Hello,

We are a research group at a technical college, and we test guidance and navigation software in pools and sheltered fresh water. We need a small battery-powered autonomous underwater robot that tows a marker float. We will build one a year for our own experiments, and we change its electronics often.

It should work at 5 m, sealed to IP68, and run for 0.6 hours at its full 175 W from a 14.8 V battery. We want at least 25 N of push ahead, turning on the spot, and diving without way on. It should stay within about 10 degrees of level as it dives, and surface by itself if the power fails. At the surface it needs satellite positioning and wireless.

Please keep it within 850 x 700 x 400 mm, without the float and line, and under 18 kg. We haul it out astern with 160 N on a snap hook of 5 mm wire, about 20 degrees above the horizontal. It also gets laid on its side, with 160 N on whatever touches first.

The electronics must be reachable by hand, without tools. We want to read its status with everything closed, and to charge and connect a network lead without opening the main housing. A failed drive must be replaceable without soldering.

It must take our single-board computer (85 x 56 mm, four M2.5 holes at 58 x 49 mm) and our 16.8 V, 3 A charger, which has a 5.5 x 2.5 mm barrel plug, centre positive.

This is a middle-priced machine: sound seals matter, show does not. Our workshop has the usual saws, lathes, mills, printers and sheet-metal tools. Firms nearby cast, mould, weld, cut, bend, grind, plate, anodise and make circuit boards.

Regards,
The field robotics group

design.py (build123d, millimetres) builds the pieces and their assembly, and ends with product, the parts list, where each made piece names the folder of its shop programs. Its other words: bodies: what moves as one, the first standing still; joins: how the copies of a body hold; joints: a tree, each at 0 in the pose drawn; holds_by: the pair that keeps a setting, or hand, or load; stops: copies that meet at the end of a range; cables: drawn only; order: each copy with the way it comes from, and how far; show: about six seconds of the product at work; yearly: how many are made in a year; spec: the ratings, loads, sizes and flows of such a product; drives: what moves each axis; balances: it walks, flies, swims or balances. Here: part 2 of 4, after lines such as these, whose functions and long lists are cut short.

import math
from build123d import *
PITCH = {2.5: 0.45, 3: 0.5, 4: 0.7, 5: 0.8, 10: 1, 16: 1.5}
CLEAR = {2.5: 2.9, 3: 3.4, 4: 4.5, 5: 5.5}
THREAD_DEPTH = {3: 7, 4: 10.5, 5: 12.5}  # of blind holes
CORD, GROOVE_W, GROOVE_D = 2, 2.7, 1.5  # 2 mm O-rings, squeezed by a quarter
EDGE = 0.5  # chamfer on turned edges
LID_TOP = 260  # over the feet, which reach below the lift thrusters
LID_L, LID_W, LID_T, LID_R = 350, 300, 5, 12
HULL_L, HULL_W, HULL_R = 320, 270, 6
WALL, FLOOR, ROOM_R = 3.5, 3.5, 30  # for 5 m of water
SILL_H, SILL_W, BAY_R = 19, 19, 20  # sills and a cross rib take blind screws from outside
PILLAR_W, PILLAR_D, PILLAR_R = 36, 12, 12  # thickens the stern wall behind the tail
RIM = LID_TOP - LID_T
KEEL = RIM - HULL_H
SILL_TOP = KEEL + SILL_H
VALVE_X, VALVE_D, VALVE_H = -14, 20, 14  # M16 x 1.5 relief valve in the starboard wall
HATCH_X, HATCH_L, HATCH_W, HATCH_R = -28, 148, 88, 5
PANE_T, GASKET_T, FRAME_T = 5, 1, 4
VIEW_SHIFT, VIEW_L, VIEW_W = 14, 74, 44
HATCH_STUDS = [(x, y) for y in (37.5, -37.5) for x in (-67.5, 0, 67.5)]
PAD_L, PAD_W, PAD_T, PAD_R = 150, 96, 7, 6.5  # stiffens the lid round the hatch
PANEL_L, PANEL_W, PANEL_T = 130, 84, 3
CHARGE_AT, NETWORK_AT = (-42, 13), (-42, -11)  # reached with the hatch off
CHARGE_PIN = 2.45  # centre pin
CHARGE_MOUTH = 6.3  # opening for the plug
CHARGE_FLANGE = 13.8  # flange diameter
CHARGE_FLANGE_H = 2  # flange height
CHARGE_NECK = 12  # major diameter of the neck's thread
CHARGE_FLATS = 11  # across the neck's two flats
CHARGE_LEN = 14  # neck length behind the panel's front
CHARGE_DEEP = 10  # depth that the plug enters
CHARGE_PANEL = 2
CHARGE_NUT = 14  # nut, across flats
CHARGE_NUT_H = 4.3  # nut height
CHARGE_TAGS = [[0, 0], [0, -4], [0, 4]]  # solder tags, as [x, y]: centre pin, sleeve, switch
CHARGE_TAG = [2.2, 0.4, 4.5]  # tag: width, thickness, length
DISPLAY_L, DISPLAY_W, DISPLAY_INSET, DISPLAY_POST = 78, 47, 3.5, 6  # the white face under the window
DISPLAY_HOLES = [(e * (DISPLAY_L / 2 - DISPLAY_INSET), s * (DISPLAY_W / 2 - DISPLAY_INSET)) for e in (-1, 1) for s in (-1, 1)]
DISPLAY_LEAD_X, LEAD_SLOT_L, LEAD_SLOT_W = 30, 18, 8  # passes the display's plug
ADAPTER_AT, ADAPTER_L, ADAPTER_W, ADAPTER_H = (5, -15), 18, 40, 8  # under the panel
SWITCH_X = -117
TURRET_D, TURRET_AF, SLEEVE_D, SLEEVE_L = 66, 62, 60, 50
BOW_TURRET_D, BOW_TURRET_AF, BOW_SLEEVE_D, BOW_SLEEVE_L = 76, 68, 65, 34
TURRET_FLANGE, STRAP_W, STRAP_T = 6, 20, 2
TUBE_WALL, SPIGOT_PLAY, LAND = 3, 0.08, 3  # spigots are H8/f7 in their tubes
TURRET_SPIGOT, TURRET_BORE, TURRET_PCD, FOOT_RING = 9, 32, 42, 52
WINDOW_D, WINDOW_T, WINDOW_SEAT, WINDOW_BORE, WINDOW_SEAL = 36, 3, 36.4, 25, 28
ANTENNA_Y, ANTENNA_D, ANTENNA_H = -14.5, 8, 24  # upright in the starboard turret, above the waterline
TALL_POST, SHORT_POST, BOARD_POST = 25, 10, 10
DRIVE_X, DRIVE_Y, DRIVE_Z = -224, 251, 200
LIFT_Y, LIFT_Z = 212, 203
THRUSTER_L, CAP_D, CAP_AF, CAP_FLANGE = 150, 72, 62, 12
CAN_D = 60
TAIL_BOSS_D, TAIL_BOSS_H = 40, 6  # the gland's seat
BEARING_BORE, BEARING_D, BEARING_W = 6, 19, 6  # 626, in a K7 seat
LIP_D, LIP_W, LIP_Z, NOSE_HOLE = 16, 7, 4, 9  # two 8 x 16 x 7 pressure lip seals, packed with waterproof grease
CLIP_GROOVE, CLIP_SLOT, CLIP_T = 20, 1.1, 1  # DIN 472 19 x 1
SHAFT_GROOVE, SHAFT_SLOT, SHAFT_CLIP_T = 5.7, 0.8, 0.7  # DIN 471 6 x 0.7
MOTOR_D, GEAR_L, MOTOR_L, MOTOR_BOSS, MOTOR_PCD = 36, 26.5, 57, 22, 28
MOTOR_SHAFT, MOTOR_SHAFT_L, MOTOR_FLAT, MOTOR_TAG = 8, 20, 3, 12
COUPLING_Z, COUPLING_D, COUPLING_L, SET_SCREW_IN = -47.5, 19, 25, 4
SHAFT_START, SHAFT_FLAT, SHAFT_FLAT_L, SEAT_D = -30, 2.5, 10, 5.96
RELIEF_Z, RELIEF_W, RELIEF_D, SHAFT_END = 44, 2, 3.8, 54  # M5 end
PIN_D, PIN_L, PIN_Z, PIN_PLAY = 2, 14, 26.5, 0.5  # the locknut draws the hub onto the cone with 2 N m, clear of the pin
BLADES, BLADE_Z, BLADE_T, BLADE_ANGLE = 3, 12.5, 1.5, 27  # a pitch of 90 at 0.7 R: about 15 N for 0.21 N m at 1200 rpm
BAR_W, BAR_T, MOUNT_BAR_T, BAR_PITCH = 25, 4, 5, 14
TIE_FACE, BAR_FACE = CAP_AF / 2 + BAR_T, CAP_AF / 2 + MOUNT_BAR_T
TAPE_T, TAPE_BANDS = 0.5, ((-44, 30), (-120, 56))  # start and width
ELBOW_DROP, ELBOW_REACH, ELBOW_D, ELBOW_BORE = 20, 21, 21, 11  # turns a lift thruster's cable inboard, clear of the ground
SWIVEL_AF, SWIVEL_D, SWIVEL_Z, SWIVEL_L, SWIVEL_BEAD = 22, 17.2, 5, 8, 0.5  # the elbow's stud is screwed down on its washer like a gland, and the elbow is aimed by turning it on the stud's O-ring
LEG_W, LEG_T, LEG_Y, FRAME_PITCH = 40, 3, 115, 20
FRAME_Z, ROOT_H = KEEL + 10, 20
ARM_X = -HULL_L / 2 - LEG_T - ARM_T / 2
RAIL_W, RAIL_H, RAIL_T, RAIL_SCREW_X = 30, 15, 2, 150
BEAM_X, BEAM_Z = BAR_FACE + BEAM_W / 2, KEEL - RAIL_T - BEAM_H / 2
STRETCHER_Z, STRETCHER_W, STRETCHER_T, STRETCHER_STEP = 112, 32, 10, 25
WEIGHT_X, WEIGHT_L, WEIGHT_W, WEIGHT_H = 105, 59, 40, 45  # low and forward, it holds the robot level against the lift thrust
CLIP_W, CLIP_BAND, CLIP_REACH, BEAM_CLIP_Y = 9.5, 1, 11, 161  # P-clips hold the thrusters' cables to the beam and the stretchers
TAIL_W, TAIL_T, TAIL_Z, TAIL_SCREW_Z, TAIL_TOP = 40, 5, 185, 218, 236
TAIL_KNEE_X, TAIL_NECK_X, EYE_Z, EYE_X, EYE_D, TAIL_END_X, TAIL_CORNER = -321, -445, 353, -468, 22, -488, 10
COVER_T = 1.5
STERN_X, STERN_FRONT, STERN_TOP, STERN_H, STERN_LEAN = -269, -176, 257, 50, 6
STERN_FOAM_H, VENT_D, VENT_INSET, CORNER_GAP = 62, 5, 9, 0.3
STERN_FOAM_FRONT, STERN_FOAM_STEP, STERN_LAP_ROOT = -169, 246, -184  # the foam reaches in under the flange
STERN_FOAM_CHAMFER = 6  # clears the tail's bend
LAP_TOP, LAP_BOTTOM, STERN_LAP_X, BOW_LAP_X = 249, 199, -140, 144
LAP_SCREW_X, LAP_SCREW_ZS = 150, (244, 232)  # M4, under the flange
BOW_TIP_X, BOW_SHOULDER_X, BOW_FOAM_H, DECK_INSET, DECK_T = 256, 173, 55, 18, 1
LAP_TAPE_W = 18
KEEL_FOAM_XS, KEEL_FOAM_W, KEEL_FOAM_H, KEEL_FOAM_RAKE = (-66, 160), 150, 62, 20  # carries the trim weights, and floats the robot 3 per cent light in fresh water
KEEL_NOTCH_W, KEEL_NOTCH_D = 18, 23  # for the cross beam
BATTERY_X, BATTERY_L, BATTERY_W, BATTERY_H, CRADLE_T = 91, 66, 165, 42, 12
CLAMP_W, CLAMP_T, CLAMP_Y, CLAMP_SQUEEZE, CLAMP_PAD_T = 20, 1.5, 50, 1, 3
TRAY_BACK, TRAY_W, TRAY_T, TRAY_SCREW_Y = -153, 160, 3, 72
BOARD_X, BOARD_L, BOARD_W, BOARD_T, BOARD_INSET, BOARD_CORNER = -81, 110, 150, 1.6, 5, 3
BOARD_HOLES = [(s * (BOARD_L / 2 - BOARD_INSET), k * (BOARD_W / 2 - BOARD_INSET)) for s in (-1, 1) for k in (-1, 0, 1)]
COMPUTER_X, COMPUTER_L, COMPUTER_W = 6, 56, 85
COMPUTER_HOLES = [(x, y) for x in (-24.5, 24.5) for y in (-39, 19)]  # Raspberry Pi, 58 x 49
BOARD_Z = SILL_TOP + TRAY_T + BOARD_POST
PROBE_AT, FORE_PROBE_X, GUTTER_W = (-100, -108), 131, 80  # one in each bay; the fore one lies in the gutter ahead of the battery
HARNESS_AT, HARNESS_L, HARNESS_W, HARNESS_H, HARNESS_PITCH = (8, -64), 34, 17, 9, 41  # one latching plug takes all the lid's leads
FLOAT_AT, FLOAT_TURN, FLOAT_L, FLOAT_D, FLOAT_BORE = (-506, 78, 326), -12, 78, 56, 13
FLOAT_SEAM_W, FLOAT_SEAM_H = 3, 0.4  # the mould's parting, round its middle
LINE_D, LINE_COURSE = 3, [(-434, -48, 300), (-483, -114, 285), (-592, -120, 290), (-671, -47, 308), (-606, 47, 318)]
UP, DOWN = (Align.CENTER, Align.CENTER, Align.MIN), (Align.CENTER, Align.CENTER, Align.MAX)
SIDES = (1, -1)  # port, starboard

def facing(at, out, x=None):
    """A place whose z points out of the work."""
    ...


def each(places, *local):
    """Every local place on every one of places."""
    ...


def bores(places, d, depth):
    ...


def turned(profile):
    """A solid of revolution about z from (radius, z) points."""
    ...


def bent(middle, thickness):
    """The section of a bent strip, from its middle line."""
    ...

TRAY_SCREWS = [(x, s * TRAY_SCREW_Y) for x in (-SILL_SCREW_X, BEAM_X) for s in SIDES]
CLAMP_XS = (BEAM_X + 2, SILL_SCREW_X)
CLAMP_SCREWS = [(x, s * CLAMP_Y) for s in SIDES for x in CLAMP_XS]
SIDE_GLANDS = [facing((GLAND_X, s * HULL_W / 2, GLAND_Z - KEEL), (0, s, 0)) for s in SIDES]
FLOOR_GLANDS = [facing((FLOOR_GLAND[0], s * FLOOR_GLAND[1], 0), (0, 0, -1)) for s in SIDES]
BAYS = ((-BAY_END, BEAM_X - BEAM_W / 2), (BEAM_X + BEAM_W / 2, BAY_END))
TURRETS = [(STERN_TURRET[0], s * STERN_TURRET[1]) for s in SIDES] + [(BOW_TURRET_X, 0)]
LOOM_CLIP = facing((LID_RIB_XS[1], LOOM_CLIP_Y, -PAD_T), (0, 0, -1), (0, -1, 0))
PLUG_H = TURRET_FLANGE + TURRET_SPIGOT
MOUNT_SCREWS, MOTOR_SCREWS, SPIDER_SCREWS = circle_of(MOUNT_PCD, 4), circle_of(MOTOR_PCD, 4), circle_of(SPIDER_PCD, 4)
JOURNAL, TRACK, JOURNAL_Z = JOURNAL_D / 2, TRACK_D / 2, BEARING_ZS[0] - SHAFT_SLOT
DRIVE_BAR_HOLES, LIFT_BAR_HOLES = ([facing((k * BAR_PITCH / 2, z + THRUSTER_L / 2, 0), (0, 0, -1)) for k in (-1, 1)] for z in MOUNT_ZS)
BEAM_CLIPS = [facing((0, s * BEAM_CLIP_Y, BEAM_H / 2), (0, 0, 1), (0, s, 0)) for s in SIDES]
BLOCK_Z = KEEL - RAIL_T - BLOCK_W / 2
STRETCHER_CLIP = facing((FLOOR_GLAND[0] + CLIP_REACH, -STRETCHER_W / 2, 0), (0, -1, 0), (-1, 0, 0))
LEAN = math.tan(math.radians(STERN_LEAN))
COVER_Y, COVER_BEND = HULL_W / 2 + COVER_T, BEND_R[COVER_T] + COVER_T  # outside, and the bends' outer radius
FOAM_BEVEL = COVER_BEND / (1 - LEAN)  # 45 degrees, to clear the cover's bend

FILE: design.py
FOAM_TOP, FOAM_BACK = STERN_TOP - COVER_T, STERN_X + COVER_T - COVER_T * LEAN
FOAM_BOTTOM = FOAM_TOP - STERN_FOAM_H
STERN_FOAM = [(STERN_FOAM_FRONT, STERN_FOAM_STEP), (STERN_FRONT, STERN_FOAM_STEP), (STERN_FRONT, FOAM_TOP), (FOAM_BACK + COVER_BEND, FOAM_TOP), (FOAM_BACK - FOAM_BEVEL * LEAN, FOAM_TOP - FOAM_BEVEL),
              (FOAM_BACK - STERN_FOAM_H * LEAN, FOAM_BOTTOM), (STERN_FOAM_FRONT - STERN_FOAM_CHAMFER, FOAM_BOTTOM), (STERN_FOAM_FRONT, FOAM_BOTTOM + STERN_FOAM_CHAMFER)]
STERN_FOAM_W = HULL_W - 2 * COVER_T


def make_stern_foam():
    with BuildPart() as foam:
        with BuildSketch(Plane.XZ):
            Polygon(*STERN_FOAM, align=None)
        extrude(amount=STERN_FOAM_W / 2, both=True)
    return foam.part


BOW_LINE = [(BOW_LAP_X, COVER_Y - COVER_T / 2), (BOW_SHOULDER_X, COVER_Y - COVER_T / 2), (BOW_TIP_X, 0), (BOW_SHOULDER_X, COVER_T / 2 - COVER_Y), (BOW_LAP_X, COVER_T / 2 - COVER_Y)]


def make_bow_cover():
    with BuildPart() as cover:
        extrude(Pos(0, 0, LAP_BOTTOM) * bent(BOW_LINE, COVER_T), amount=LAP_TOP - LAP_BOTTOM, dir=(0, 0, 1))
        add(bores([facing((LAP_SCREW_X, s * COVER_Y, z), (0, s, 0)) for s in SIDES for z in LAP_SCREW_ZS], CLEAR[4], COVER_T), mode=Mode.SUBTRACT)
    return cover.part


def bow_plan(inset, back):
    """The bow's plan, inset from the middle of its cover and cut off at back."""
    with BuildSketch(mode=Mode.PRIVATE) as plan:
        Polygon((0, BOW_LINE[0][1]), *BOW_LINE[1:4], (0, BOW_LINE[4][1]), align=None)
        offset(amount=-inset, kind=Kind.INTERSECTION)
        split(bisect_by=Plane.YZ.offset(back))
        fillet(plan.vertices(), COVER_BEND)
    return plan.sketch


def make_bow_foam():
    with BuildPart() as foam:
        extrude(bow_plan(COVER_T / 2, HULL_L / 2), amount=BOW_FOAM_H, dir=(0, 0, -1))
    return foam.part


def make_bow_deck():
    with BuildPart() as deck:
        extrude(bow_plan(DECK_INSET, LID_L / 2 + 1), amount=DECK_T, dir=(0, 0, 1))
    return deck.part


KEEL_FOAM_RUN = KEEL_FOAM_H * math.tan(math.radians(KEEL_FOAM_RAKE))


def make_keel_foam():
    back, front = KEEL_FOAM_XS
    with BuildPart() as foam:
        with BuildSketch(Plane.XZ):
            Polygon((back, 0), (back + KEEL_FOAM_RUN, -KEEL_FOAM_H), (front - KEEL_FOAM_RUN, -KEEL_FOAM_H), (front, 0), align=None)
            with Locations((BEAM_X, 0)):
                Rectangle(KEEL_NOTCH_W, 2 * KEEL_NOTCH_D, mode=Mode.SUBTRACT)
        extrude(amount=KEEL_FOAM_W / 2, both=True)
    return foam.part


# ---------------------------------------------------------------- tray, battery straps and board

BATTERY_Z = KEEL + FLOOR + CLAMP_PAD_T - CLAMP_SQUEEZE  # it lies between foam pads
BATTERY_TOP = BATTERY_Z + BATTERY_H
CLAMP_TOP = BATTERY_TOP + CLAMP_PAD_T - CLAMP_SQUEEZE
CLAMP_RISERS = (BATTERY_X - BATTERY_L / 2 - CLAMP_T - 1, BATTERY_X + BATTERY_L / 2 + CLAMP_T + 1)
CLAMP_FEET = (SILL_TOP + TRAY_T + CLAMP_T / 2, SILL_TOP + CLAMP_T / 2)  # the aft foot lies on the tray
CLAMP_LINE = [(CLAMP_XS[0] - 4, CLAMP_FEET[0]), (CLAMP_RISERS[0], CLAMP_FEET[0]), (CLAMP_RISERS[0], CLAMP_TOP + CLAMP_T / 2), (CLAMP_RISERS[1], CLAMP_TOP + CLAMP_T / 2), (CLAMP_RISERS[1], CLAMP_FEET[1]), (CLAMP_XS[1] + 5, CLAMP_FEET[1])]


def make_battery_strap():
    with BuildPart() as piece:
        extrude(Plane.XZ * bent(CLAMP_LINE, CLAMP_T), amount=CLAMP_W / 2, both=True)
        add(bores([Pos(x, 0, z + CLAMP_T / 2) for x, z in zip(CLAMP_XS, CLAMP_FEET)], CLEAR[3], CLAMP_T), mode=Mode.SUBTRACT)
    return piece.part


def make_battery_cradle():
    back, front = BAYS[1]
    with BuildPart() as cradle:
        with BuildSketch():
            RectangleRounded(front - back, HULL_W - 2 * WALL, BAY_R)
            with Locations((BATTERY_X - (back + front) / 2, 0)):
                Rectangle(BATTERY_L, BATTERY_W, mode=Mode.SUBTRACT)
            Rectangle(front - back, GUTTER_W, align=(Align.MIN, Align.CENTER), mode=Mode.SUBTRACT)  # the gutter for the leak probe
        extrude(amount=CRADLE_T)
    return cradle.part


def make_battery_pad():
    with BuildPart() as pad:
        Box(BATTERY_L - 6, CLAMP_W, CLAMP_PAD_T, align=DOWN)
    return pad.part


BOARD_POSTS = [(BOARD_X + x, y) for x, y in BOARD_HOLES]
COMPUTER_POSTS = [(COMPUTER_X + x, y) for x, y in COMPUTER_HOLES]
HARNESS_POSTS = [(HARNESS_AT[0] + e * HARNESS_PITCH / 2, HARNESS_AT[1]) for e in (-1, 1)]


def make_tray():
    with BuildPart() as tray:
        with BuildSketch():
            with Locations(((TRAY_BACK + BAYS[1][0]) / 2, 0)):
                RectangleRounded(BAYS[1][0] - TRAY_BACK, TRAY_W, HATCH_R)
            with Locations((TRAY_BACK, 0)):  # clears the pillar
                RectangleRounded(2 * PILLAR_D, PILLAR_W + 4 * PILLAR_R, HATCH_R, mode=Mode.SUBTRACT)
            with Locations(*TRAY_SCREWS, *CLAMP_SCREWS[::2], *BOARD_POSTS, *HARNESS_POSTS):
                Circle(CLEAR[3] / 2, mode=Mode.SUBTRACT)
            with Locations(*COMPUTER_POSTS):
                Circle(CLEAR[2.5] / 2, mode=Mode.SUBTRACT)
        extrude(amount=TRAY_T)
    return tray.part


def make_drive_board():
    with BuildPart() as board:
        with BuildSketch():
            RectangleRounded(BOARD_L, BOARD_W, BOARD_CORNER)
            with Locations(*BOARD_HOLES):
                Circle(1.6, mode=Mode.SUBTRACT)
        extrude(amount=BOARD_T)
    return board.part


# ---------------------------------------------------------------- bought parts


def hexagon(across, z, height):
    with BuildSketch(Plane.XY.offset(z), mode=Mode.PRIVATE) as outline:
        RegularPolygon(across / 2, 6, major_radius=False)
    return Solid.extrude(outline.sketch.face(), (0, 0, height))


def ring(inner, outer, height, z=0):
    return turned([(inner / 2, z), (outer / 2, z), (outer / 2, z + height), (inner / 2, z + height)])


def screw(standard, d, length):
    r, tip = d / 2, 0.12 * d
    shank = [(0, -length), (r - tip, -length), (r, tip - length)]
    head, high, key = {"ISO4762": ({2.5: 4.5, 3: 5.5, 4: 7, 5: 8.5}[d], d, {2.5: 2, 3: 2.5, 4: 3, 5: 4}[d]), "ISO7380": (1.9 * d, 0.55 * d, {2.5: 1.5, 3: 2, 4: 2.5, 5: 3}[d]), "ISO10642": (2.24 * d, 0, 0.5 * d + 0.5), "ISO4026": (d, 0, 2)}[standard]
    with BuildPart() as piece:
        with BuildSketch(Plane.XZ):
            with BuildLine():
                if standard == "ISO7380":
                    Polyline((0.4 * head / 2, high), (0, high), *shank, (r, 0), (head / 2, 0), (head / 2, 0.15 * high))
                    RadiusArc((head / 2, 0.15 * high), (0.4 * head / 2, high), -0.6 * head)
                elif standard == "ISO4762":
                    Polyline(*shank, (r, 0), (head / 2, 0), (head / 2, 0.9 * high), (head / 2 - 0.1 * high, high), (0, high), close=True)
                elif standard == "ISO10642":
                    Polyline(*shank, (r, r - head / 2), (head / 2, 0), (0, 0), close=True)
                else:
                    Polyline(*shank, (r, 0), (0, 0), close=True)
            make_face()
        revolve(axis=Axis.Z)
        add(hexagon(key, high, -0.4 * d), mode=Mode.SUBTRACT)
    return piece.part


def nut(d, across, height, insert=0):
    with BuildPart() as piece:
        add(hexagon(across, 0, height))
        if insert:
            add(turned([(0, height), (0.47 * across, height), (0.4 * across, height + insert), (0, height + insert)]))
        Hole(d / 2)
    return piece.part


def wing_nut(d, span, high, boss, nose, deep, wing):
    with BuildPart() as piece:
        for side in SIDES:
            with BuildSketch(Plane.XZ):
                with BuildLine():
                    root, ear = (side * 0.36 * nose, 0.1 * deep), (side * (span / 2 - 0.3 * high), high)
                    Polyline(ear, (root[0], deep), root, (side * (span / 2 - 0.09 * high), 0.49 * high))
                    ThreePointArc((side * (span / 2 - 0.09 * high), 0.49 * high), (side * span / 2, 0.7 * high), ear)
                make_face()
            extrude(amount=wing / 2, both=True)
        Cone(boss / 2, nose / 2, deep, align=UP)
        Hole(d / 2)
    return piece.part


def make_thumbscrew():
    """M3 x 8, with a high knurled head."""
    with BuildPart() as piece:
        add(turned([(0, -8), (1.14, -8), (1.5, -7.64), (1.5, 0), (3, 0), (3, 5), (6, 5), (6, 7.5), (0, 7.5)]))
        with PolarLocations(6.2, 24):
            Cylinder(0.5, 7.5, align=UP, mode=Mode.SUBTRACT)
    return piece.part


def standoff(d, across, length, stud=0):
    with BuildPart() as piece:
        add(hexagon(across, 0, length))
        add(bores([Pos(0, 0, length)], d, stud or length), mode=Mode.SUBTRACT)
        if stud:
            Cylinder(d / 2, stud, align=DOWN)
    return piece.part


def o_ring(bore):
    with BuildPart() as piece:
        Torus((bore + CORD) / 2, CORD / 2)
    return piece.part


def cord_ring(length, width, radius, cord):
    with BuildPart() as piece:
        with BuildSketch(mode=Mode.PRIVATE) as path:
            RectangleRounded(length, width, radius)
        with BuildSketch(Plane.XZ):
            with Locations((length / 2, 0)):
                Circle(cord / 2)
        sweep(path=path.wire())
    return piece.part


GLAND_H, GLAND_AF, GLAND_THREAD, CABLE_D = 23, 19, 7, 8


def make_gland_body():
    with BuildPart() as body:
        add(turned([(5.4, -GLAND_THREAD), (7.3, -GLAND_THREAD), (8, 0.7 - GLAND_THREAD), (8, 15), (6.6, 15), (6.6, 5.5), (5.4, 5.5)]))
        add(hexagon(GLAND_AF, 1, 4.5))
        Hole(5.4)
    return body.part


def make_gland_seal():
    return turned([(CABLE_D / 2, 5.5), (6.6, 5.5), (6.6, 16), (5.6, 21.4), (CABLE_D / 2, 21.4)])


def make_gland_dome():
    with BuildPart() as dome:
        add(hexagon(GLAND_AF, 6.5, 8.2))
        with BuildSketch(Plane.XZ):
            with BuildLine():
                Polyline((6.2, GLAND_H), (0, GLAND_H), (0, 6.5), (9.1, 6.5), (9.1, 16))
                RadiusArc((9.1, 16), (6.2, GLAND_H), -8)
            make_face()
        revolve(axis=Axis.Z)
        add(turned([(0, 6), (8, 6), (8, 15.4), (6.6, 16), (5.6, 21.4), (5.6, GLAND_H + 1), (0, GLAND_H + 1)]), mode=Mode.SUBTRACT)
    return dome.part


ELBOW_MOUTH = facing((ELBOW_REACH, 0, ELBOW_DROP), (1, 0, 0))
SWIVEL_RING_Z = SWIVEL_Z + 5


def swivel_bead(r):
    """The barb that keeps the elbow on its stud, or its groove in the elbow."""
    return [(r, SWIVEL_Z + 1.2), (r + SWIVEL_BEAD, SWIVEL_Z + 1.2), (r, SWIVEL_Z + 2.4)]


def make_elbow_stud():
    fit, root, groove, end = (SWIVEL_D - SPIGOT_PLAY) / 2, SWIVEL_D / 2 - GROOVE_D, SWIVEL_RING_Z - GROOVE_W / 2, SWIVEL_Z + SWIVEL_L
    with BuildPart() as stud:
        add(turned([(0, -GLAND_THREAD), (7.3, -GLAND_THREAD), (8, 0.7 - GLAND_THREAD), (8, SWIVEL_Z), (fit, SWIVEL_Z), *swivel_bead(fit),
                    (fit, groove), (root, groove), (root, groove + GROOVE_W), (fit, groove + GROOVE_W), (fit, end - EDGE), (fit - EDGE, end), (0, end)]))
        add(hexagon(SWIVEL_AF, 1, SWIVEL_Z - 1))  # a fixed shoulder, which squeezes the washer
        Hole(ELBOW_BORE / 2)
    return stud.part


def make_elbow():
    r, socket_r, floor = SWIVEL_AF / 2, SWIVEL_D / 2, SWIVEL_Z + SWIVEL_L + 0.2
    with BuildPart() as elbow:
        with BuildSketch(Plane.XZ):
            with BuildLine():
                Polyline((r, ELBOW_DROP), (r, SWIVEL_Z), (0, SWIVEL_Z), (0, ELBOW_DROP + r))
                CenterArc((0, ELBOW_DROP), r, 0, 90)
            make_face()
        revolve(axis=Axis.Z)
        add(bores([ELBOW_MOUTH], ELBOW_D, ELBOW_REACH))
        add(turned([(0, SWIVEL_Z), (socket_r, SWIVEL_Z), *swivel_bead(socket_r), (socket_r, floor), (ELBOW_BORE / 2, floor), (ELBOW_BORE / 2, ELBOW_DROP), (0, ELBOW_DROP)]), mode=Mode.SUBTRACT)
        add(bores([ELBOW_MOUTH], ELBOW_BORE + 2, ELBOW_REACH + ELBOW_BORE / 2 + 0.5) + bores([ELBOW_MOUTH], 16, GLAND_THREAD + 3), mode=Mode.SUBTRACT)
    return elbow.part


def make_relief_valve():
    with BuildPart() as valve:
        add(turned([(4.5, 4), (4.5, -GLAND_THREAD), (7.3, -GLAND_THREAD), (8, 0.7 - GLAND_THREAD), (8, 6.5), (VALVE_D / 2, 6.5), (VALVE_D / 2, VALVE_H - 2), (VALVE_D / 2 - 2, VALVE_H), (0, VALVE_H), (0, 4)]))
        add(hexagon(GLAND_AF, 1, 4.5))
        add(bores([Rot(0, 0, 60 * k) * facing((VALVE_D / 2, 0, 9), (1, 0, 0)) for k in range(6)], 3.5, 4), mode=Mode.SUBTRACT)  # outlets
    return valve.part


def make_cable_clip():
    with BuildPart() as clip:
        with BuildSketch(Plane.XZ):
            with Locations((-CLIP_W / 2, 0)):
                Rectangle(CLIP_W / 2 + CLIP_REACH, 2 * CLIP_BAND, align=Align.MIN)
            with Locations((CLIP_REACH, CABLE_D / 2 + CLIP_BAND)):
                Circle(CABLE_D / 2 + CLIP_BAND)
                Circle(CABLE_D / 2, mode=Mode.SUBTRACT)
        extrude(amount=CLIP_W / 2, both=True)
        Hole(CLEAR[4] / 2)
    return clip.part


def make_lip_seal():
    out = LIP_D / 2
    return turned([(out - 0.35, 0), (out, 0.7), (out, 6.3), (out - 0.35, LIP_W), (7, LIP_W), (6.9, 6.6), (6.9, 2), (5.7, 2), (5.4, 3), (6.2, 4.2), (6.2, 5.2), (5.7, 6.6), (5.2, 6.6), (TRACK, 5), (4.7, 2), (4.8, 0)])


def make_circlip():
    with BuildPart() as clip:
        with BuildSketch():
            Circle(CLIP_GROOVE / 2)
            with Locations((0, -0.4)):
                Circle(8.2, mode=Mode.SUBTRACT)
            with Locations((-4, -7), (4, -7)):
                Circle(1.9)
                Circle(1, mode=Mode.SUBTRACT)
            Rectangle(5, CLIP_GROOVE, align=(Align.CENTER, Align.MAX), mode=Mode.SUBTRACT)
        extrude(amount=CLIP_T)
    return clip.part


def make_shaft_clip():
    with BuildPart() as clip:
        with BuildSketch():
            with Locations((0, 0.3)):
                Circle(3.9)
            with Locations((-2, -3.8), (2, -3.8)):
                Circle(1.2)
                Circle(0.6, mode=Mode.SUBTRACT)
            Circle(SHAFT_GROOVE / 2, mode=Mode.SUBTRACT)
            Rectangle(1.5, SHAFT_GROOVE, align=(Align.CENTER, Align.MAX), mode=Mode.SUBTRACT)
        extrude(amount=SHAFT_CLIP_T)
    return clip.part


def make_drive_pin():
    with BuildPart() as pin:
        add(ring(0.6 * PIN_D, PIN_D, PIN_L))
        Box(PIN_D, 0.2, PIN_L, align=(Align.MIN, Align.CENTER, Align.MIN), mode=Mode.SUBTRACT)
    return pin.part


def make_gearhead():
    with BuildPart() as head:
        Cylinder(MOTOR_D / 2, GEAR_L, align=DOWN)
        chamfer(head.edges(), 0.4)
        Cylinder(MOTOR_BOSS / 2, 2.5, align=UP)
        add(bores([Pos(x, y, 0) for x, y in MOTOR_SCREWS], 3, 7) + bores([Pos(0, 0, 2.5)], MOTOR_SHAFT + 0.1, 9.5), mode=Mode.SUBTRACT)
    return head.part


MOTOR_END = -GEAR_L - MOTOR_L


def make_motor():
    with BuildPart() as motor:
        with Locations((0, 0, MOTOR_END)):
            Cylinder(MOTOR_D / 2 - 0.1, MOTOR_L, align=UP)
            fillet(motor.edges().group_by(Axis.Z)[0], 1)
            Cylinder(5.7, 2, align=DOWN)  # rear bearing
            with GridLocations(2 * MOTOR_TAG, 0, 2, 1):
                Box(0.5, 2.8, 6, align=DOWN)  # tabs for 2.8 mm push-on flag receptacles
    return motor.part


def make_motor_shaft():
    with BuildPart() as shaft:
        add(turned([(0, -7), (MOTOR_SHAFT / 2, -7), (MOTOR_SHAFT / 2, MOTOR_SHAFT_L - 0.4), (MOTOR_SHAFT / 2 - 0.4, MOTOR_SHAFT_L), (0, MOTOR_SHAFT_L)]))
        with Locations((MOTOR_FLAT, 0, MOTOR_SHAFT_L)):
            Box(MOTOR_SHAFT, MOTOR_SHAFT, 15, align=(Align.MIN, Align.CENTER, Align.MAX), mode=Mode.SUBTRACT)
    return shaft.part


SET_SCREWS = ((SET_SCREW_IN, MOTOR_FLAT), (COUPLING_L - SET_SCREW_IN, SHAFT_FLAT))  # height, and the flat that it bears on
SET_SCREW_L = 6


def make_coupling():
    with BuildPart() as coupling:
        add(ring(BEARING_BORE, COUPLING_D, COUPLING_L))
        Cylinder(MOTOR_SHAFT / 2, 2 * SET_SCREW_IN, align=UP, mode=Mode.SUBTRACT)
        with Locations((0, 0, COUPLING_L / 2)):  # relieved between the hubs
            Cylinder(MOTOR_SHAFT / 2 + 0.3, COUPLING_L - 4 * SET_SCREW_IN, mode=Mode.SUBTRACT)
        for k in range(-2, 3):  # the beam's slits
            with Locations(Pos(0, 0, COUPLING_L / 2 + 1.4 * k) * Rot(0, 0, 120 * k) * Pos(-5, 0, 0)):
                Box(COUPLING_D, COUPLING_D, 0.5, align=(Align.MIN, Align.CENTER, Align.CENTER), mode=Mode.SUBTRACT)
        add(bores([facing((COUPLING_D / 2, 0, z), (1, 0, 0)) for z, _ in SET_SCREWS], 4, COUPLING_D / 2), mode=Mode.SUBTRACT)
    return coupling.part


def tape(width):
    """A band wound over the can and both bars."""
    r, leaves = CAN_D / 2, []
    with BuildPart() as band:
        with BuildSketch():
            with BuildLine():
                for s, face in zip(SIDES, (BAR_FACE, TIE_FACE)):
                    turn = math.atan2(BAR_W / 2, face) + math.acos(r / math.hypot(face, BAR_W / 2))
                    x, y = s * r * math.cos(turn), r * math.sin(turn)
                    Polyline((x, -y), (s * face, -BAR_W / 2), (s * face, BAR_W / 2), (x, y))
                    leaves.append((x, y))
                for s in SIDES:
                    ThreePointArc((leaves[0][0], s * leaves[0][1]), (0, s * r), (leaves[1][0], s * leaves[1][1]))
            inside = make_face()
            offset(amount=TAPE_T)
            add(inside, mode=Mode.SUBTRACT)
        extrude(amount=width)
    return band.part


def block(length, width, height, radius=1):
    with BuildPart() as piece:
        with BuildSketch():
            RectangleRounded(length, width, radius)
        extrude(amount=height)
    return piece.part


def make_battery():
    with BuildPart() as pack:
        Box(BATTERY_L, BATTERY_W, BATTERY_H, align=UP)
        fillet(pack.edges().filter_by(Axis.Y), 3)
    return pack.part


def make_computer():
    with BuildPart() as computer:
        add(block(COMPUTER_L, COMPUTER_W, BOARD_T, 3))
        with Locations(*COMPUTER_HOLES):
            Hole(1.35)
        for x, y, size in ((18, 33, (16, 21, 13.5)), (-1, 35, (13, 17, 16)), (-19, 35, (13, 17, 16)), (-24.5, -10, (5, 51, 8.5)), (0, -14, (14, 14, 6)), (23, -10, (11, 15, 6))):  # network, USB, header, processor, video
            with Locations((x, y, BOARD_T)):
                Box(*size, align=UP)
    return computer.part


def module(length, width, part):
    """A sensor module: its board, its chip, and its socket on the +y side."""
    with BuildPart() as piece:
        add(block(length, width, BOARD_T))
        with Locations((0, -2, BOARD_T)):
            Box(*part, align=UP)
        with Locations((0, width / 2 - 1.5, BOARD_T)):
            Box(7, 3, 3, align=UP)
    return piece.part


def make_satellite_receiver():
    with BuildPart() as receiver:
        add(block(15.5, 15.5, BOARD_T))
        with Locations((0, 0, BOARD_T)):
            Box(14, 14, 4.7, align=UP)  # patch antenna
        with Locations((0, 6, 0)):
            Box(7, 3, 3, align=DOWN)  # socket
    return receiver.part


def make_antenna():
    r = ANTENNA_D / 2
    return turned([(0, 0), (r + 1, 0), (r + 1, 4), (r, 5), (r, ANTENNA_H - 1.5), (r - 1.5, ANTENNA_H), (0, ANTENNA_H)])


def make_display():
    with BuildPart() as display:
        add(block(DISPLAY_L, DISPLAY_W, BOARD_T, DISPLAY_INSET))
        with Locations(*DISPLAY_HOLES):
            Hole(1.35)
        with Locations((0, 0, BOARD_T)):
            Box(DISPLAY_L - 4 * DISPLAY_INSET, DISPLAY_W - DISPLAY_INSET, 2.5, align=UP)  # screen
        with Locations((DISPLAY_LEAD_X - VIEW_SHIFT, 0, 0)):
            Box(3, 7, 3, align=DOWN)  # socket
    return display.part


def make_harness_socket():
    """Its mouth faces -y."""
    mouth = -HARNESS_W / 2
    with BuildPart() as socket:
        Box(HARNESS_L, HARNESS_W, HARNESS_H, align=UP)
        Box(HARNESS_PITCH + 7, 8, BOARD_T, align=UP)
        with GridLocations(HARNESS_PITCH, 0, 2, 1):
            Hole(1.6)
        with Locations((0, mouth, HARNESS_H / 2)):
            Box(HARNESS_L - 3, 14, HARNESS_H - 2, mode=Mode.SUBTRACT)
        with BuildSketch(Plane.YZ):  # the latch's barb
            Polygon((mouth + 1.5, HARNESS_H), (mouth + 4, HARNESS_H), (mouth + 4, HARNESS_H + 0.7), align=None)
        extrude(amount=1.5, both=True)
    return socket.part


def make_harness_plug():
    mouth, top = -HARNESS_W / 2, HARNESS_H
    with BuildPart() as plug:
        with Locations((0, mouth - 4, top / 2)):
            Box(HARNESS_L, 8, top)
        with Locations((0, mouth, top / 2)):
            Box(HARNESS_L - 3.1, 13.6, top - 2.1)
        with BuildSketch(Plane.YZ):  # the latch
            latch = [(-7, 0), (-5, 0), (-5, 1), (4.05, 1), (4.05, 0.1), (5, 0.1), (6, 2), (-10, 2), (-10, 1), (-7, 1)]
            Polygon(*[(mouth + y, top + z) for y, z in latch], align=None)
        extrude(amount=2, both=True)
    return plug.part


PORT_SEAL_T, SWITCH_H, KNOB_D, KNOB_H, KNOB_CAP_H, KNOB_RIBS = 1.2, 8, 14, 13, 2.5, 16
SWITCH_TURN, SWITCH_PEG_R, SWITCH_PEG_D = 90, 4, 1.5  # off; half way, computer on; thrusters armed too
KNOB_Z = 1.7
KNOB_TOP = KNOB_Z + KNOB_H - KNOB_CAP_H


def make_switch_body():
    with BuildPart() as body:
        add(turned([(0, -20), (4, -20), (4, -10), (5, -10), (5, 0), (8, 0), (8, 1), (7.5, 1.5), (5.5, 1.5), (5.5, SWITCH_H), (2.55, SWITCH_H), (2.55, 0), (0, 0)]))
        with Locations(*[(0, 2 * k, -20) for k in (-1, 0, 1)]):
            Box(2, 0.5, 4, align=DOWN)  # terminals
        with BuildSketch(Plane.XY.offset(SWITCH_H)):  # the track of the knob's stop peg
            with BuildLine(mode=Mode.PRIVATE):
                swing = CenterArc((0, 0), SWITCH_PEG_R, 0, SWITCH_TURN)
            SlotArc(swing, SWITCH_PEG_D + 0.1)
        extrude(amount=-2, mode=Mode.SUBTRACT)
    return body.part


def make_switch_knob():
    with BuildPart() as knob:
        add(turned([(0, 0), (2.5, 0), (2.5, SWITCH_H + 0.2), (5.7, SWITCH_H + 0.2), (5.7, KNOB_Z), (KNOB_D / 2, KNOB_Z), (KNOB_D / 2, KNOB_TOP), (0, KNOB_TOP)]))
        with PolarLocations(KNOB_D / 2 + 0.3, KNOB_RIBS):
            Cylinder(0.8, KNOB_TOP, align=UP, mode=Mode.SUBTRACT)
        with Locations((SWITCH_PEG_R, 0, SWITCH_H + 0.2)):
            Cylinder(SWITCH_PEG_D / 2, 2, align=DOWN)
    return knob.part


def make_switch_cap():
    with BuildPart() as cap:
        Cylinder(KNOB_D / 2 - EDGE, KNOB_CAP_H, align=UP)
        fillet(cap.edges().group_by(Axis.Z)[-1], 1.5)
        with Locations((KNOB_D / 4, 0, KNOB_CAP_H)):
            Box(KNOB_D / 2, 1, 0.5, align=DOWN, mode=Mode.SUBTRACT)  # pointer
    return cap.part


def make_depth_sensor():
    with BuildPart() as sensor:
        add(turned([(0, -16), (4, -16), (4, -10), (5, -10), (5, 0), (8, 0), (8, 2), (0, 2)]))
        add(hexagon(14, 2, 7))
        add(bores([Pos(0, 0, 9)], 3, 3), mode=Mode.SUBTRACT)
    return sensor.part

def make_test_plug():
    with BuildPart() as plug:
        add(turned([(0, -10), (4.3, -10), (5, -9.3), (5, 0), (8, 0), (8, 2), (5, 2), (5, 11.5), (4.5, 12), (0, 12)]))
        add(hexagon(14, 2, 4))
    return plug.part


def make_panel_socket():
    return turned([(0, -13), (3.25, -13), (3.25, -8), (4, -8), (4, 0), (5, 0), (5, 2), (2.8, 2), (2.8, -7), (0, -7)])


def make_charge_body():
    with BuildPart() as body:
        Cylinder(CHARGE_NECK / 2, CHARGE_LEN, align=(Align.CENTER, Align.CENTER, Align.MAX))
        Box(CHARGE_NECK, CHARGE_FLATS, 2 * CHARGE_LEN, mode=Mode.INTERSECT)  # two flats keep it from turning
        Cylinder(CHARGE_FLANGE / 2, CHARGE_FLANGE_H, align=(Align.CENTER, Align.CENTER, Align.MIN))
        chamfer(body.edges().group_by(Axis.Z)[-1], 0.5)
        with Locations((0, 0, CHARGE_FLANGE_H)):
            Cylinder(CHARGE_MOUTH / 2, CHARGE_DEEP, align=(Align.CENTER, Align.CENTER, Align.MAX), mode=Mode.SUBTRACT)
    return body.part


def make_charge_metal():
    wide, thick, long = CHARGE_TAG
    with BuildPart() as metal:
        with Locations((0, 0, CHARGE_FLANGE_H - CHARGE_DEEP)):
            Cylinder(CHARGE_PIN / 2, CHARGE_DEEP - 1, align=(Align.CENTER, Align.CENTER, Align.MIN))
        fillet(metal.edges().group_by(Axis.Z)[-1], 0.3 * CHARGE_PIN)
        for x, y in CHARGE_TAGS:
            with Locations((x, y, -CHARGE_LEN - long / 2)):
                Box(wide, thick, long)
            with Locations(Location((x, y, -CHARGE_LEN - 0.65 * long), (90, 0, 0))):
                Cylinder(0.28 * wide, 2, mode=Mode.SUBTRACT)  # wire eye
    return metal.part


def make_charge_nut():
    with BuildPart() as nut:
        with BuildSketch(Plane.XY.offset(-CHARGE_PANEL)):
            RegularPolygon(CHARGE_NUT / 2, 6, major_radius=False, rotation=30)
            Circle(CHARGE_NECK / 2 + 0.02, mode=Mode.SUBTRACT)
        extrude(amount=-CHARGE_NUT_H)
    return nut.part


HOOK_L, HOOK_WIRE, HOOK_SMALL, HOOK_BIG, GATE_LOW, GATE_TIP = 50, 5, 6.5, 10, 8.5, 27.5  # DIN 5299 C
HOOK_HIGH = HOOK_L - 1.5 * HOOK_WIRE - HOOK_BIG


def make_snap_hook():
    low = HOOK_SMALL - HOOK_WIRE / 2
    turn = 180 + 2 * math.degrees(math.atan2(HOOK_BIG - HOOK_SMALL, HOOK_HIGH - low))
    with BuildPart() as hook:
        with BuildLine(Plane.XZ):
            Line((HOOK_SMALL, GATE_TIP), (HOOK_SMALL, HOOK_HIGH))
            top = CenterArc((HOOK_SMALL - HOOK_BIG, HOOK_HIGH), HOOK_BIG, 0, turn)
            end = CenterArc((0, low), HOOK_SMALL, turn, 360 - turn)
            Line(top @ 1, end @ 0)
            Line(end @ 1, (HOOK_SMALL, GATE_LOW))
        with BuildSketch(Plane((HOOK_SMALL, 0, GATE_LOW))):
            Circle(HOOK_WIRE / 2)
        sweep()
    return hook.part


def make_snap_hook_gate():
    with BuildPart() as gate:
        with Locations((HOOK_SMALL, 0, GATE_LOW)):
            Cylinder(HOOK_WIRE / 2 + 0.2, GATE_TIP - GATE_LOW, align=UP)
    return gate.part


def make_float():
    with BuildPart() as piece:
        with BuildSketch(Plane.XZ):
            Ellipse(FLOAT_D / 2, FLOAT_L / 2 + 1)
            Rectangle(FLOAT_D + 2 * FLOAT_SEAM_H, FLOAT_SEAM_W)
            split(bisect_by=Plane.YZ.offset(FLOAT_BORE / 2))
        revolve(axis=Axis.Z)
    return piece.part


# ---------------------------------------------------------------- places

OVER = Rot(180, 0, 0)
HULL, LID = Pos(0, 0, KEEL), Pos(0, 0, RIM)
HATCH = Pos(HATCH_X, 0, LID_TOP)
HATCH_TOP = PANE_T + GASKET_T + FRAME_T
PANEL = Pos(HATCH_X, 0, RIM - PAD_T - PANEL_T)
DISPLAY = PANEL * Pos(VIEW_SHIFT, 0, PANEL_T + DISPLAY_POST)
ADAPTER = PANEL * Pos(*ADAPTER_AT, -ADAPTER_H)
CHARGE = PANEL * Pos(*CHARGE_AT, PANEL_T)
HARNESS = Pos(*HARNESS_AT, BOARD_Z)
SWITCH = Pos(SWITCH_X, 0, LID_TOP)
TOWERS = [Pos(x, y, LID_TOP) for x, y in TURRETS]  # port, starboard, bow
TOWER_SLEEVES, TOWER_POSTS, TOWER_FLATS = (SLEEVE_L, SLEEVE_L, BOW_SLEEVE_L), (TALL_POST, SHORT_POST, SHORT_POST), (TURRET_AF, TURRET_AF, BOW_TURRET_AF)
TOWER_TOPS = [place * Pos(0, 0, length + 2 * TURRET_FLANGE) for place, length in zip(TOWERS, TOWER_SLEEVES)]
TOWER_PLUGS = [(foot, top * OVER) for foot, top in zip(TOWERS, TOWER_TOPS)]
TOWER_STRAPS = [place * facing((0, s * flats / 2, length / 2 + TURRET_FLANGE), (0, s, 0)) for place, length, flats in zip(TOWERS, TOWER_SLEEVES, TOWER_FLATS) for s in SIDES]
SHELVES = [place * Pos(0, 0, PLUG_H + post) for place, post in zip(TOWERS, TOWER_POSTS)]
TURRET_RING_Z, CAP_RING_Z = TURRET_FLANGE + LAND + GROOVE_W / 2, CAP_FLANGE + LAND + GROOVE_W / 2
POST_XS = (-TURRET_PCD / 2, TURRET_PCD / 2)

AXES = ("port drive", "starboard drive", "port lift", "starboard lift")
THRUSTERS = [facing((DRIVE_X, s * DRIVE_Y, DRIVE_Z), (-1, 0, 0), (0, -s, 0)) for s in SIDES] + [Pos(0, s * LIFT_Y, LIFT_Z) for s in SIDES]
PORT_THRUSTERS, STARBOARD_THRUSTERS = THRUSTERS[0::2], THRUSTERS[1::2]
TAIL_CAP = Pos(0, 0, -THRUSTER_L)
TAIL_PORT = TAIL_CAP * Pos(0, 0, -TAIL_BOSS_H) * OVER
ELBOWS = [t * TAIL_PORT * Rot(0, 0, 90 * s) for t, s in zip(THRUSTERS[2:], SIDES)]
GLANDS = each(THRUSTERS[:2], TAIL_PORT) + each(ELBOWS, ELBOW_MOUTH) + each([HULL], *SIDE_GLANDS, *FLOOR_GLANDS)
TIE_BAR, MOUNT_BAR = (Plane((s * CAP_AF / 2, 0, -THRUSTER_L / 2), x_dir=(0, s, 0), z_dir=(s, 0, 0)).location for s in (-1, 1))
BAR_FACES = (TIE_BAR * Pos(0, 0, BAR_T), MOUNT_BAR * Pos(0, 0, MOUNT_BAR_T))
MOUNT_BAR_SCREWS = [t * MOUNT_BAR * hole for k, t in enumerate(THRUSTERS) for hole in (DRIVE_BAR_HOLES, LIFT_BAR_HOLES)[k // 2]]

BEAM = Pos(BEAM_X, 0, BEAM_Z)
SKIDS = [Pos(0, s * LEG_Y, 0) for s in SIDES]
OUTRIGGERS = [Plane((ARM_X, 0, FRAME_Z), x_dir=(0, s, 0), z_dir=(s, 0, 0)).location for s in SIDES]
RAILS = [Pos(0, s * (HULL_W / 2 + RAIL_T), KEEL - RAIL_T) * Rot(0, 0, 90 + 90 * s) for s in SIDES]
LEG_BLOCKS = [Plane((e * RAIL_SCREW_X, s * LEG_Y, BLOCK_Z), x_dir=(e, 0, 0), z_dir=(0, 0, e * s)).location for e in (-1, 1) for s in SIDES]
STRETCHERS = [skid * Pos(0, 0, STRETCHER_Z) * turn for skid, turn in zip(SKIDS, (Rot(), OVER))]
CLIPS = each([BEAM], *BEAM_CLIPS) + each(STRETCHERS, STRETCHER_CLIP) + [LID * LOOM_CLIP]  # in the order of the thrusters, then the loom's
WEIGHTS = [skid * Pos(WEIGHT_X, 0, LEG_T) for skid in SKIDS]
LAP_TAPES = [facing((BOW_LAP_X - LAP_TAPE_W / 2, s * HULL_W / 2, (LAP_TOP + LAP_BOTTOM) / 2), (0, s, 0)) for s in SIDES]
TRAY_TOP = SILL_TOP + TRAY_T
HOOK = Plane((EYE_X + 1, EYE_D / 4 - 3 * TAIL_W / 4 + 9, EYE_Z), x_dir=(0, -1, 0), z_dir=(-0.5, 0, 0.866)).location * Pos(HOOK_BIG - HOOK_SMALL, 0, -HOOK_HIGH - 2)
HOOK_MOVES, GATE_OPEN = ((4, -16), (13.1, -4), (0.7, -4), (0, -60)), (17, 0, 0)
FLOAT = Pos(*FLOAT_AT) * Rot(0, 0, FLOAT_TURN) * Rot(0, 90, 0)


def make_marker_line():
    """Hitched round the hook, led through the float and back under it to its own standing part."""
    bore, mouth, belly, bight = (FLOAT_BORE - LINE_D) / 2, FLOAT_L / 2, (FLOAT_D + LINE_D) / 2 + 1, (HOOK_WIRE + LINE_D) / 2
    hitch = [(1.7 * (a / 180 - 1), bight * math.sin(math.radians(a)), -bight * math.cos(math.radians(a))) for a in range(0, 330, 60)] + [(4, 0, -bight - 4)]
    loop = [(bore, -mouth - 14), *[(bore, k * mouth / 2) for k in range(-2, 3)], (bore + 8, mouth + 6), (belly - 5, mouth - 12), (belly, 0), (belly - 5, 12 - mouth), (bore + 10, -mouth - 5), (bore + LINE_D + 0.5, -mouth - 9)]
    with BuildPart() as line:
        with BuildLine():
            course = Spline(*[(HOOK * Pos(x, y, z - HOOK_WIRE / 2)).position for x, y, z in hitch], *LINE_COURSE, *[(FLOAT * Pos(x, 0, z)).position for x, z in loop])
        with BuildSketch(Plane(course @ 0, z_dir=course % 0)):
            Circle(LINE_D / 2)
        sweep()
    return line.part


# Sockets on the drive board, in its own coordinates
SOCKETS = {"battery": (47, 40), "port drive": (-25, 68), "starboard drive": (-25, -68), "port lift": (21, 68), "starboard lift": (21, -68),
           "computer": (50, 13), "switch": (50, -12), "lid sensors": (50, -26), "depth": (50, -41), "fore leak": (50, -56), "aft leak": (-50, -48)}


# ---------------------------------------------------------------- product


def spots(points, z, turn=Rot()):
    return [Pos(x, y, z) * turn for x, y in points]


def names(piece, count, group=0):
    """The group-th run of count copies of a piece."""
    return [f"{piece}-{group * count + k + 1}" for k in range(count)]


def point(place, *at):
    return [round(v, 2) + 0 for v in (place * Pos(*at)).position]


def way(place, *along):
    return [round(v, 3) + 0 for v in (place * Pos(*along)).position - place.position]


def put(copies, origin, travel, **more):
    return {"put": [copies] if isinstance(copies, str) else copies, "from": list(origin), "travel": travel, **more}


def made(piece, material, finish, **more):
    return {piece: {"folder": piece.lower().replace(" ", "_"), "material": material, "finish": finish, **more}}


def bought(piece, name, material=None, finish=None, grams=None, **more):
    given = {"material": material, "finish": finish, "grams": grams}
    return {piece: {"bought": name, **{k: v for k, v in given.items() if v}, **more}}


def thread(male, d, start, end):
    return {"male": male, "d": d, "pitch": PITCH.get(d, 1), "from": list(start), "to": list(end)}


AL, AL_SHEET, AL_SECTION, A4 = "aluminium 6061-T6", "aluminium 5052-H32", "aluminium 6063-T6", "stainless steel 316"
GOLD, BARE, GREEN, STEEL = "#d9a21e anodised aluminium", "aluminium", "#b5dcc0", "stainless steel"
SCREWS = {"Lid screw": ("ISO7380", 4, 16), "Turret screw": ("ISO4762", 3, 12), "Strap screw": ("ISO7380", 3, 8), "Window screw": ("ISO4762", 3, 8), "Shelf screw": ("ISO7380", 3, 6), "Panel screw": ("ISO7380", 3, 8),
          "Bar screw": ("ISO7380", 3, 10), "Mount bar screw": ("ISO10642", 4, 12), "Mount screw": ("ISO4762", 3, 35), "Motor screw": ("ISO4762", 3, 10), "Spider screw": ("ISO7380", 3, 16), "Set screw": ("ISO4026", 4, SET_SCREW_L),
          "Outrigger screw": ("ISO7380", 5, 30), "Frame screw": ("ISO7380", 5, 12), "Beam screw": ("ISO4762", 5, 30), "Rail screw": ("ISO7380", 4, 30), "Block screw": ("ISO7380", 4, 12), "Stretcher screw": ("ISO7380", 4, 12), "Weight screw": ("ISO10642", 4, 12),
          "Lap screw": ("ISO7380", 4, 8), "Clip screw": ("ISO7380", 4, 10), "Tray screw": ("ISO7380", 3, 10), "Battery screw": ("ISO7380", 3, 10), "Post screw": ("ISO7380", 3, 8), "Board screw": ("ISO7380", 3, 6),
          "Computer post screw": ("ISO7380", 2.5, 8), "Computer screw": ("ISO7380", 2.5, 6), "Display post screw": ("ISO7380", 2.5, 6), "Display screw": ("ISO7380", 2.5, 4), "Loom screw": ("ISO7380", 4, 8)}
O_RINGS = {"Cap O-ring": 50, "Bow turret O-ring": 55, "Foot O-ring": FOOT_RING, "Window O-ring": WINDOW_SEAL}
GEAR_MOTOR = "planetary gear motor 36 mm, 12 V 45 W, one stage of 6.75:1, 1200 rpm at 0.25 N m, class F"
BARREL_SOCKET = "DC barrel socket, panel 5.5 x 2.5, M12, 24 V 5 A"
ELBOW = "swivel elbow adapter 90 degrees, M16 x 1.5 male to female, turning on its own O-ring 14 x 2, nylon, IP68 to 1 bar"
GLAND = "black nylon gland M16 x 1.5 for 8 mm cable, IP68"
MAIN_SWITCH = "sealed rotary switch M10 x 1, two poles, three positions, 24 V 1 A, IP68, with a ribbed knob"
MIRROR_FILM = "self-adhesive tape of multilayer polyester mirror film, metal-free, 0.1 thick, one turn"
SNAP_HOOK = "snap hook DIN 5299 C 50 x 5, stainless steel, 100 kg"

PIECES = {
    **made("Hull", AL, GOLD), **made("Lid", AL, GOLD, threads=[thread(False, 3, (HATCH_X + x, y, LID_T), (HATCH_X + x, y, LID_T - THREAD_DEPTH[3])) for x, y in HATCH_STUDS]),
    **made("Hatch pane", "acrylic", "clear"), **made("Hatch gasket", "rubber NBR", "black rubber"), **made("Hatch frame", AL, GOLD), **made("Service panel", "acrylic", "white plastic"),
    **made("Turret base", AL, GOLD), **made("Turret sleeve", "acrylic", "clear"), **made("Turret cap", AL, GOLD), **made("Turret strap", AL, GOLD),
    **made("Window cap", AL, GOLD), **made("Window ring", AL, GOLD), **made("Window", "acrylic", "clear"), **made("Sensor shelf", "acrylic", "white plastic"), **made("Receiver pad", "foam", "black foam"),
    **made("Bow turret base", AL, GOLD), **made("Bow turret sleeve", "acrylic", "clear"), **made("Bow turret cap", AL, GOLD), **made("Bow turret strap", AL, GOLD),
    **made("Nose cap", AL, GOLD), **made("Tail cap", AL, GOLD), **made("Can", "acrylic", "clear"), **made("Motor mount", AL, BARE), **made("Bearing spacer", AL, BARE), **made("Shaft spacer", A4, STEEL),
    **made("Propeller shaft", A4, STEEL, threads=[thread(True, 5, (0, 0, SHAFT_END), (0, 0, RELIEF_Z + RELIEF_W))]),
    **made("Left hub", "brass C360", "brass"), **made("Right hub", "brass C360", "brass"), **made("Left blade", "brass C260", "brass"), **made("Right blade", "brass C260", "brass"),
    **made("Guard", "PC", "clear"), **made("Spider", "PC", "clear"), **made("Tie bar", AL, GOLD), **made("Drive mount bar", AL, GOLD), **made("Lift mount bar", AL, GOLD),
    **made("Outrigger", AL, GOLD), **made("Cross beam", AL, GOLD), **made("Rail", AL_SECTION, GOLD), **made("Skid", AL_SHEET, BARE), **made("Leg block", AL, GOLD), **made("Tail", AL, BARE),
    **made("Stretcher", "acetal (POM)", "#4a5560 plastic"), **made("Trim weight", A4, STEEL), **made("Keel foam", "foam", GREEN + " foam"),
    **made("Stern cover", AL_SHEET, BARE), **made("Stern foam", "foam", GREEN + " foam"), **made("Bow cover", AL_SHEET, BARE), **made("Bow foam", "foam", GREEN + " foam"), **made("Bow deck", AL_SHEET, BARE),
    **made("Battery strap", AL_SHEET, BARE), **made("Battery pad", "foam", "black foam"), **made("Battery cradle", "foam", "black foam"), **made("Tray", "acrylic", "white plastic"), **made("Drive board", "FR4", "green"),
    **{piece: {"bought": f"{standard} M{d}x{length}", "material": A4, "finish": STEEL} for piece, (standard, d, length) in SCREWS.items()},
    **{piece: {"bought": f"ORING {bore}x{CORD}", "material": "rubber NBR", "finish": "black rubber"} for piece, bore in O_RINGS.items()},
    **bought("Lid seal", "O-ring 355 x 3, NBR", "rubber NBR", "black rubber", 10), **bought("Hatch seal", "O-ring 107 x 2, NBR", "rubber NBR", "black rubber", 1.3),
    **bought("Lid wing nut", "wing nut M4, German form, span 20, stainless steel", A4, STEEL, 2.6, threads=[thread(False, 4, (0, 0, 0), (0, 0, 4.6))]),
    **bought("Hatch wing nut", "wing nut M3, German form, span 16, stainless steel", A4, STEEL, 1.3, threads=[thread(False, 3, (0, 0, 0), (0, 0, 3.5))]),
    **bought("Strap thumbscrew", "knurled thumb screw DIN 464 M3 x 8, head 12 x 7.5, stainless steel", A4, STEEL, 3.7, threads=[thread(True, 3, (0, 0, 0), (0, 0, -8))]),
    **bought("Hatch stud", "ROD M3x20", A4, STEEL), **bought("Propeller nut", "ISO7040 M5", A4, STEEL), **bought("Propeller washer", "ISO7089 M5", A4, STEEL),
    **bought("Drive pin", f"slotted spring pin ISO 8752 {PIN_D} x {PIN_L}", "stainless spring steel 301", STEEL, 0.2), **bought("Socket nut", "ISO4035 M8x1"),
    **bought("Bearing inner", "BEARING 626"), **bought("Bearing outer", "BEARING 626"),
    **bought("Circlip", "bore circlip DIN 472 19 x 1, groove 20 x 1.1", "stainless spring steel 301", STEEL, 0.8),
    **bought("Shaft clip", "shaft circlip DIN 471 6 x 0.7, groove 5.7 x 0.8", "stainless spring steel 301", STEEL, 0.1),
    **bought("Spider washer", "large washer ISO7093 M3, 9 x 0.8, stainless steel", A4, STEEL, 0.35),
    **bought("Lip seal", "pressure rotary shaft seal 8 x 16 x 7, short lip, 5 bar at 1500 rpm, nbr, stainless spring", "rubber NBR", "black rubber", 2.4),
    **bought("Gearhead", GEAR_MOTOR, "steel and zinc", "steel", 122, threads=[thread(False, 3, (round(x, 2), round(y, 2), 0), (round(x, 2), round(y, 2), -7)) for x, y in MOTOR_SCREWS]),
    **bought("Motor", GEAR_MOTOR, "zinc steel", "grey zinc steel", 215), **bought("Motor shaft", GEAR_MOTOR, "steel C45", "steel", 11),
    **bought("Coupling", "flexible beam coupling 19 x 25, bores 8 and 6, 1 N m", AL, BARE, 15, threads=[thread(False, 4, (COUPLING_D / 2, 0, z), (flat + 1, 0, z)) for z, flat in SET_SCREWS]),
    **bought("Gland body", GLAND, "PA6", "black plastic", 3.3, threads=[thread(True, 16, (0, 0, 1), (0, 0, -GLAND_THREAD))]), **bought("Gland dome", GLAND, "PA6", "black plastic", 2.1),
    **bought("Gland seal", GLAND, "rubber NBR", "black rubber", 1), **bought("Gland washer", "flat sealing washer M16, 16 x 20 x 1.2, NBR", "rubber NBR", "black rubber", 0.2),
    **bought("Elbow", ELBOW, "PA6", "black plastic", 7.5, threads=[thread(False, 16, (ELBOW_REACH, 0, ELBOW_DROP), (ELBOW_REACH - GLAND_THREAD - 3, 0, ELBOW_DROP))]),
    **bought("Elbow stud", ELBOW, "PA6", "black plastic", 3.4, threads=[thread(True, 16, (0, 0, 1), (0, 0, -GLAND_THREAD))]), **bought("Elbow O-ring", ELBOW, "rubber NBR", "black rubber", 0.2),
    **bought("Relief valve", "pressure relief valve M16 x 1.5, opens outward at 0.2 bar, bore 9, IP68", "PA6", "light grey plastic", 6, threads=[thread(True, 16, (0, 0, 1), (0, 0, -GLAND_THREAD))]),
    **bought("Port washer", "flat sealing washer M10, 10 x 16 x 1.5, NBR", "rubber NBR", "black rubber", 0.2),
    **bought("Narrow tape", "waterproof cloth tape 30 wide, three turns", "fabric", GREEN + " plastic", 3), **bought("Wide tape", "waterproof cloth tape 56 wide, three turns", "fabric", GREEN + " plastic", 5),
    **bought("Foil tape", "aluminium foil tape, two turns", "aluminium 1050-H14", "chrome", 10), **bought("Lap tape", "butyl sealing tape 18 wide", "rubber", "black rubber", 1),
    **bought("Turret film", MIRROR_FILM, "PET", "chrome", 1.2, flexible=True), **bought("Bow turret film", MIRROR_FILM, "PET", "chrome", 0.8, flexible=True),
    **bought("Switch body", MAIN_SWITCH, AL, "#7a1420 anodised aluminium", 6, threads=[thread(True, 10, (0, 0, 0), (0, 0, -10))]),
    **bought("Switch knob", MAIN_SWITCH, AL, "#7a1420 anodised aluminium", 3), **bought("Switch cap", MAIN_SWITCH, "acetal (POM)", "black plastic", 0.4),
    **bought("Depth sensor", "pressure sensor 0 to 2 bar, M10 x 1, I2C, 5 V 2 mA", A4, STEEL, 18, threads=[thread(True, 10, (0, 0, 0), (0, 0, -10))]),
    **bought("Test plug", "bulkhead vent M10 x 1 with its sealed screw plug, anodised aluminium", AL, "black anodised aluminium", 5, threads=[thread(True, 10, (0, 0, 0), (0, 0, -10))]),
    **bought("Gland nut", "hex lock nut M16x1.5, 19 across flats, 2.8 high", "brass", "nickel", 3.1, threads=[thread(False, 16, (0, 0, 0), (0, 0, 2.8))]),
    **bought("Port nut", "hex lock nut M10x1, 14 across flats, 3 high", "brass", "nickel", 2.3, threads=[thread(False, 10, (0, 0, 0), (0, 0, 3))]),
    **bought("Cable clip", "nylon P-clip, cable clamp for 8 mm cable, M4", "PA6", "black plastic", 0.6),
    **bought("Battery", "lithium polymer battery pack 4S 14.8 V 10 Ah, 40 A, with protection board and thermistor, XT60 lead and a charging lead with a plug and a 5 A fuse", "lithium polymer", "#1f4fa0 plastic", 900),
    **bought("Computer", "single-board computer Raspberry Pi 3 B+, 5 V 5 W", "FR4", "green", 45),
    **bought("Satellite receiver", "GNSS receiver module 15.5 x 15.5 with patch antenna, I2C, 5 V 45 mA", "FR4", "#8a6f78 plastic", 6),
    **bought("Compass", "three-axis compass module, I2C, 5 V 1 mA", "FR4", "blue", 2), **bought("Inertial unit", "nine-axis inertial module, I2C, 5 V 13 mA", "FR4", "blue", 3),
    **bought("Leak probe", "leak probe module, 5 V 1 mA", "FR4", "red", 2), **bought("Display", "status display module 78 x 47, white, I2C, 5 V 30 mA", "FR4", "white plastic", 22),
    **bought("Antenna", "stub antenna 2.4 GHz, adhesive foot, with its coaxial lead and U.FL plug", "ABS", "black plastic", 3),
    **bought("Wireless adapter", "wireless adapter module 2.4 GHz with a U.FL socket and a USB pigtail, 5 V 0.2 A", "ABS", "black plastic", 6),
    **bought("Harness socket", "latching wire connector, 20 poles, 3 mm pitch, 5 A, fixed half with lugs", "PA6", "black plastic", 6),
    **bought("Harness plug", "latching wire connector, 20 poles, 3 mm pitch, 5 A, free half", "PA6", "black plastic", 5),
    **bought("Charging socket", BARREL_SOCKET, "pa6, glass-filled", "black plastic", 2, threads=[thread(True, CHARGE_NECK, (0, 0, -CHARGE_LEN), (0, 0, 0))]),
    **bought("Charging contacts", BARREL_SOCKET, "brass, nickel-plated", "nickel", 0.55),
    **bought("Charging nut", BARREL_SOCKET, "brass, nickel-plated", "nickel", 2.1, threads=[thread(False, CHARGE_NECK, (0, 0, -CHARGE_PANEL - CHARGE_NUT_H), (0, 0, -CHARGE_PANEL))]),
    **bought("Network socket", "M8 network panel socket, 4 poles", "brass C360", "nickel", 5, threads=[thread(True, 8, (0, 0, 0), (0, 0, -8))]),
    **{piece: {"bought": f"brass board pillar M3, {h} long, with a 6 mm stud", "material": "brass", "finish": "brass", "grams": round(0.21 * h + 0.2, 1), "threads": [thread(True, 3, (0, 0, 0), (0, 0, -6)), thread(False, 3, (0, 0, h), (0, 0, h - 6))]}
       for piece, h in (("Tall standoff", TALL_POST), ("Short standoff", SHORT_POST))},
    **{piece: {"bought": f"brass board pillar M{d}, {h} long, tapped through", "material": "brass", "finish": "brass", "grams": round(0.16 * h, 1), "threads": [thread(False, d, (0, 0, z), (0, 0, h / 2)) for z in (0, h)]}
       for piece, d, h in (("Board standoff", 3, BOARD_POST), ("Computer standoff", 2.5, BOARD_POST), ("Display standoff", 2.5, DISPLAY_POST))},
    **bought("Snap hook", SNAP_HOOK, A4, STEEL, 13), **bought("Snap hook gate", SNAP_HOOK, A4, STEEL, 4),
    **bought("Float", "EVA net float 56 x 78, bore 13", "foam", "#ece27a plastic", 16), **bought("Marker line", "braided polyester cord 3 mm, black", "fabric", "black rubber", 5),
}


def propeller(k):
    hand = ("Left", "Right")[k % 2]
    return names(hand + " hub", 1, k // 2) + names(hand + " blade", BLADES, k // 2)


def rotor(k):
    return [c for piece, count in (("Propeller shaft", 1), ("Motor shaft", 1), ("Coupling", 1), ("Set screw", 2), ("Bearing inner", 2), ("Shaft spacer", 1), ("Shaft clip", 1), ("Drive pin", 1), ("Propeller washer", 1), ("Propeller nut", 1)) for c in names(piece, count, k)] + propeller(k)


def gland_steps(k):
    out = way(GLANDS[k], 0, 0, 1)
    return [put(f"Gland washer-{k + 1}", out, 10), put([f"Gland {part}-{k + 1}" for part in ("body", "seal", "dome")], out, 20)]
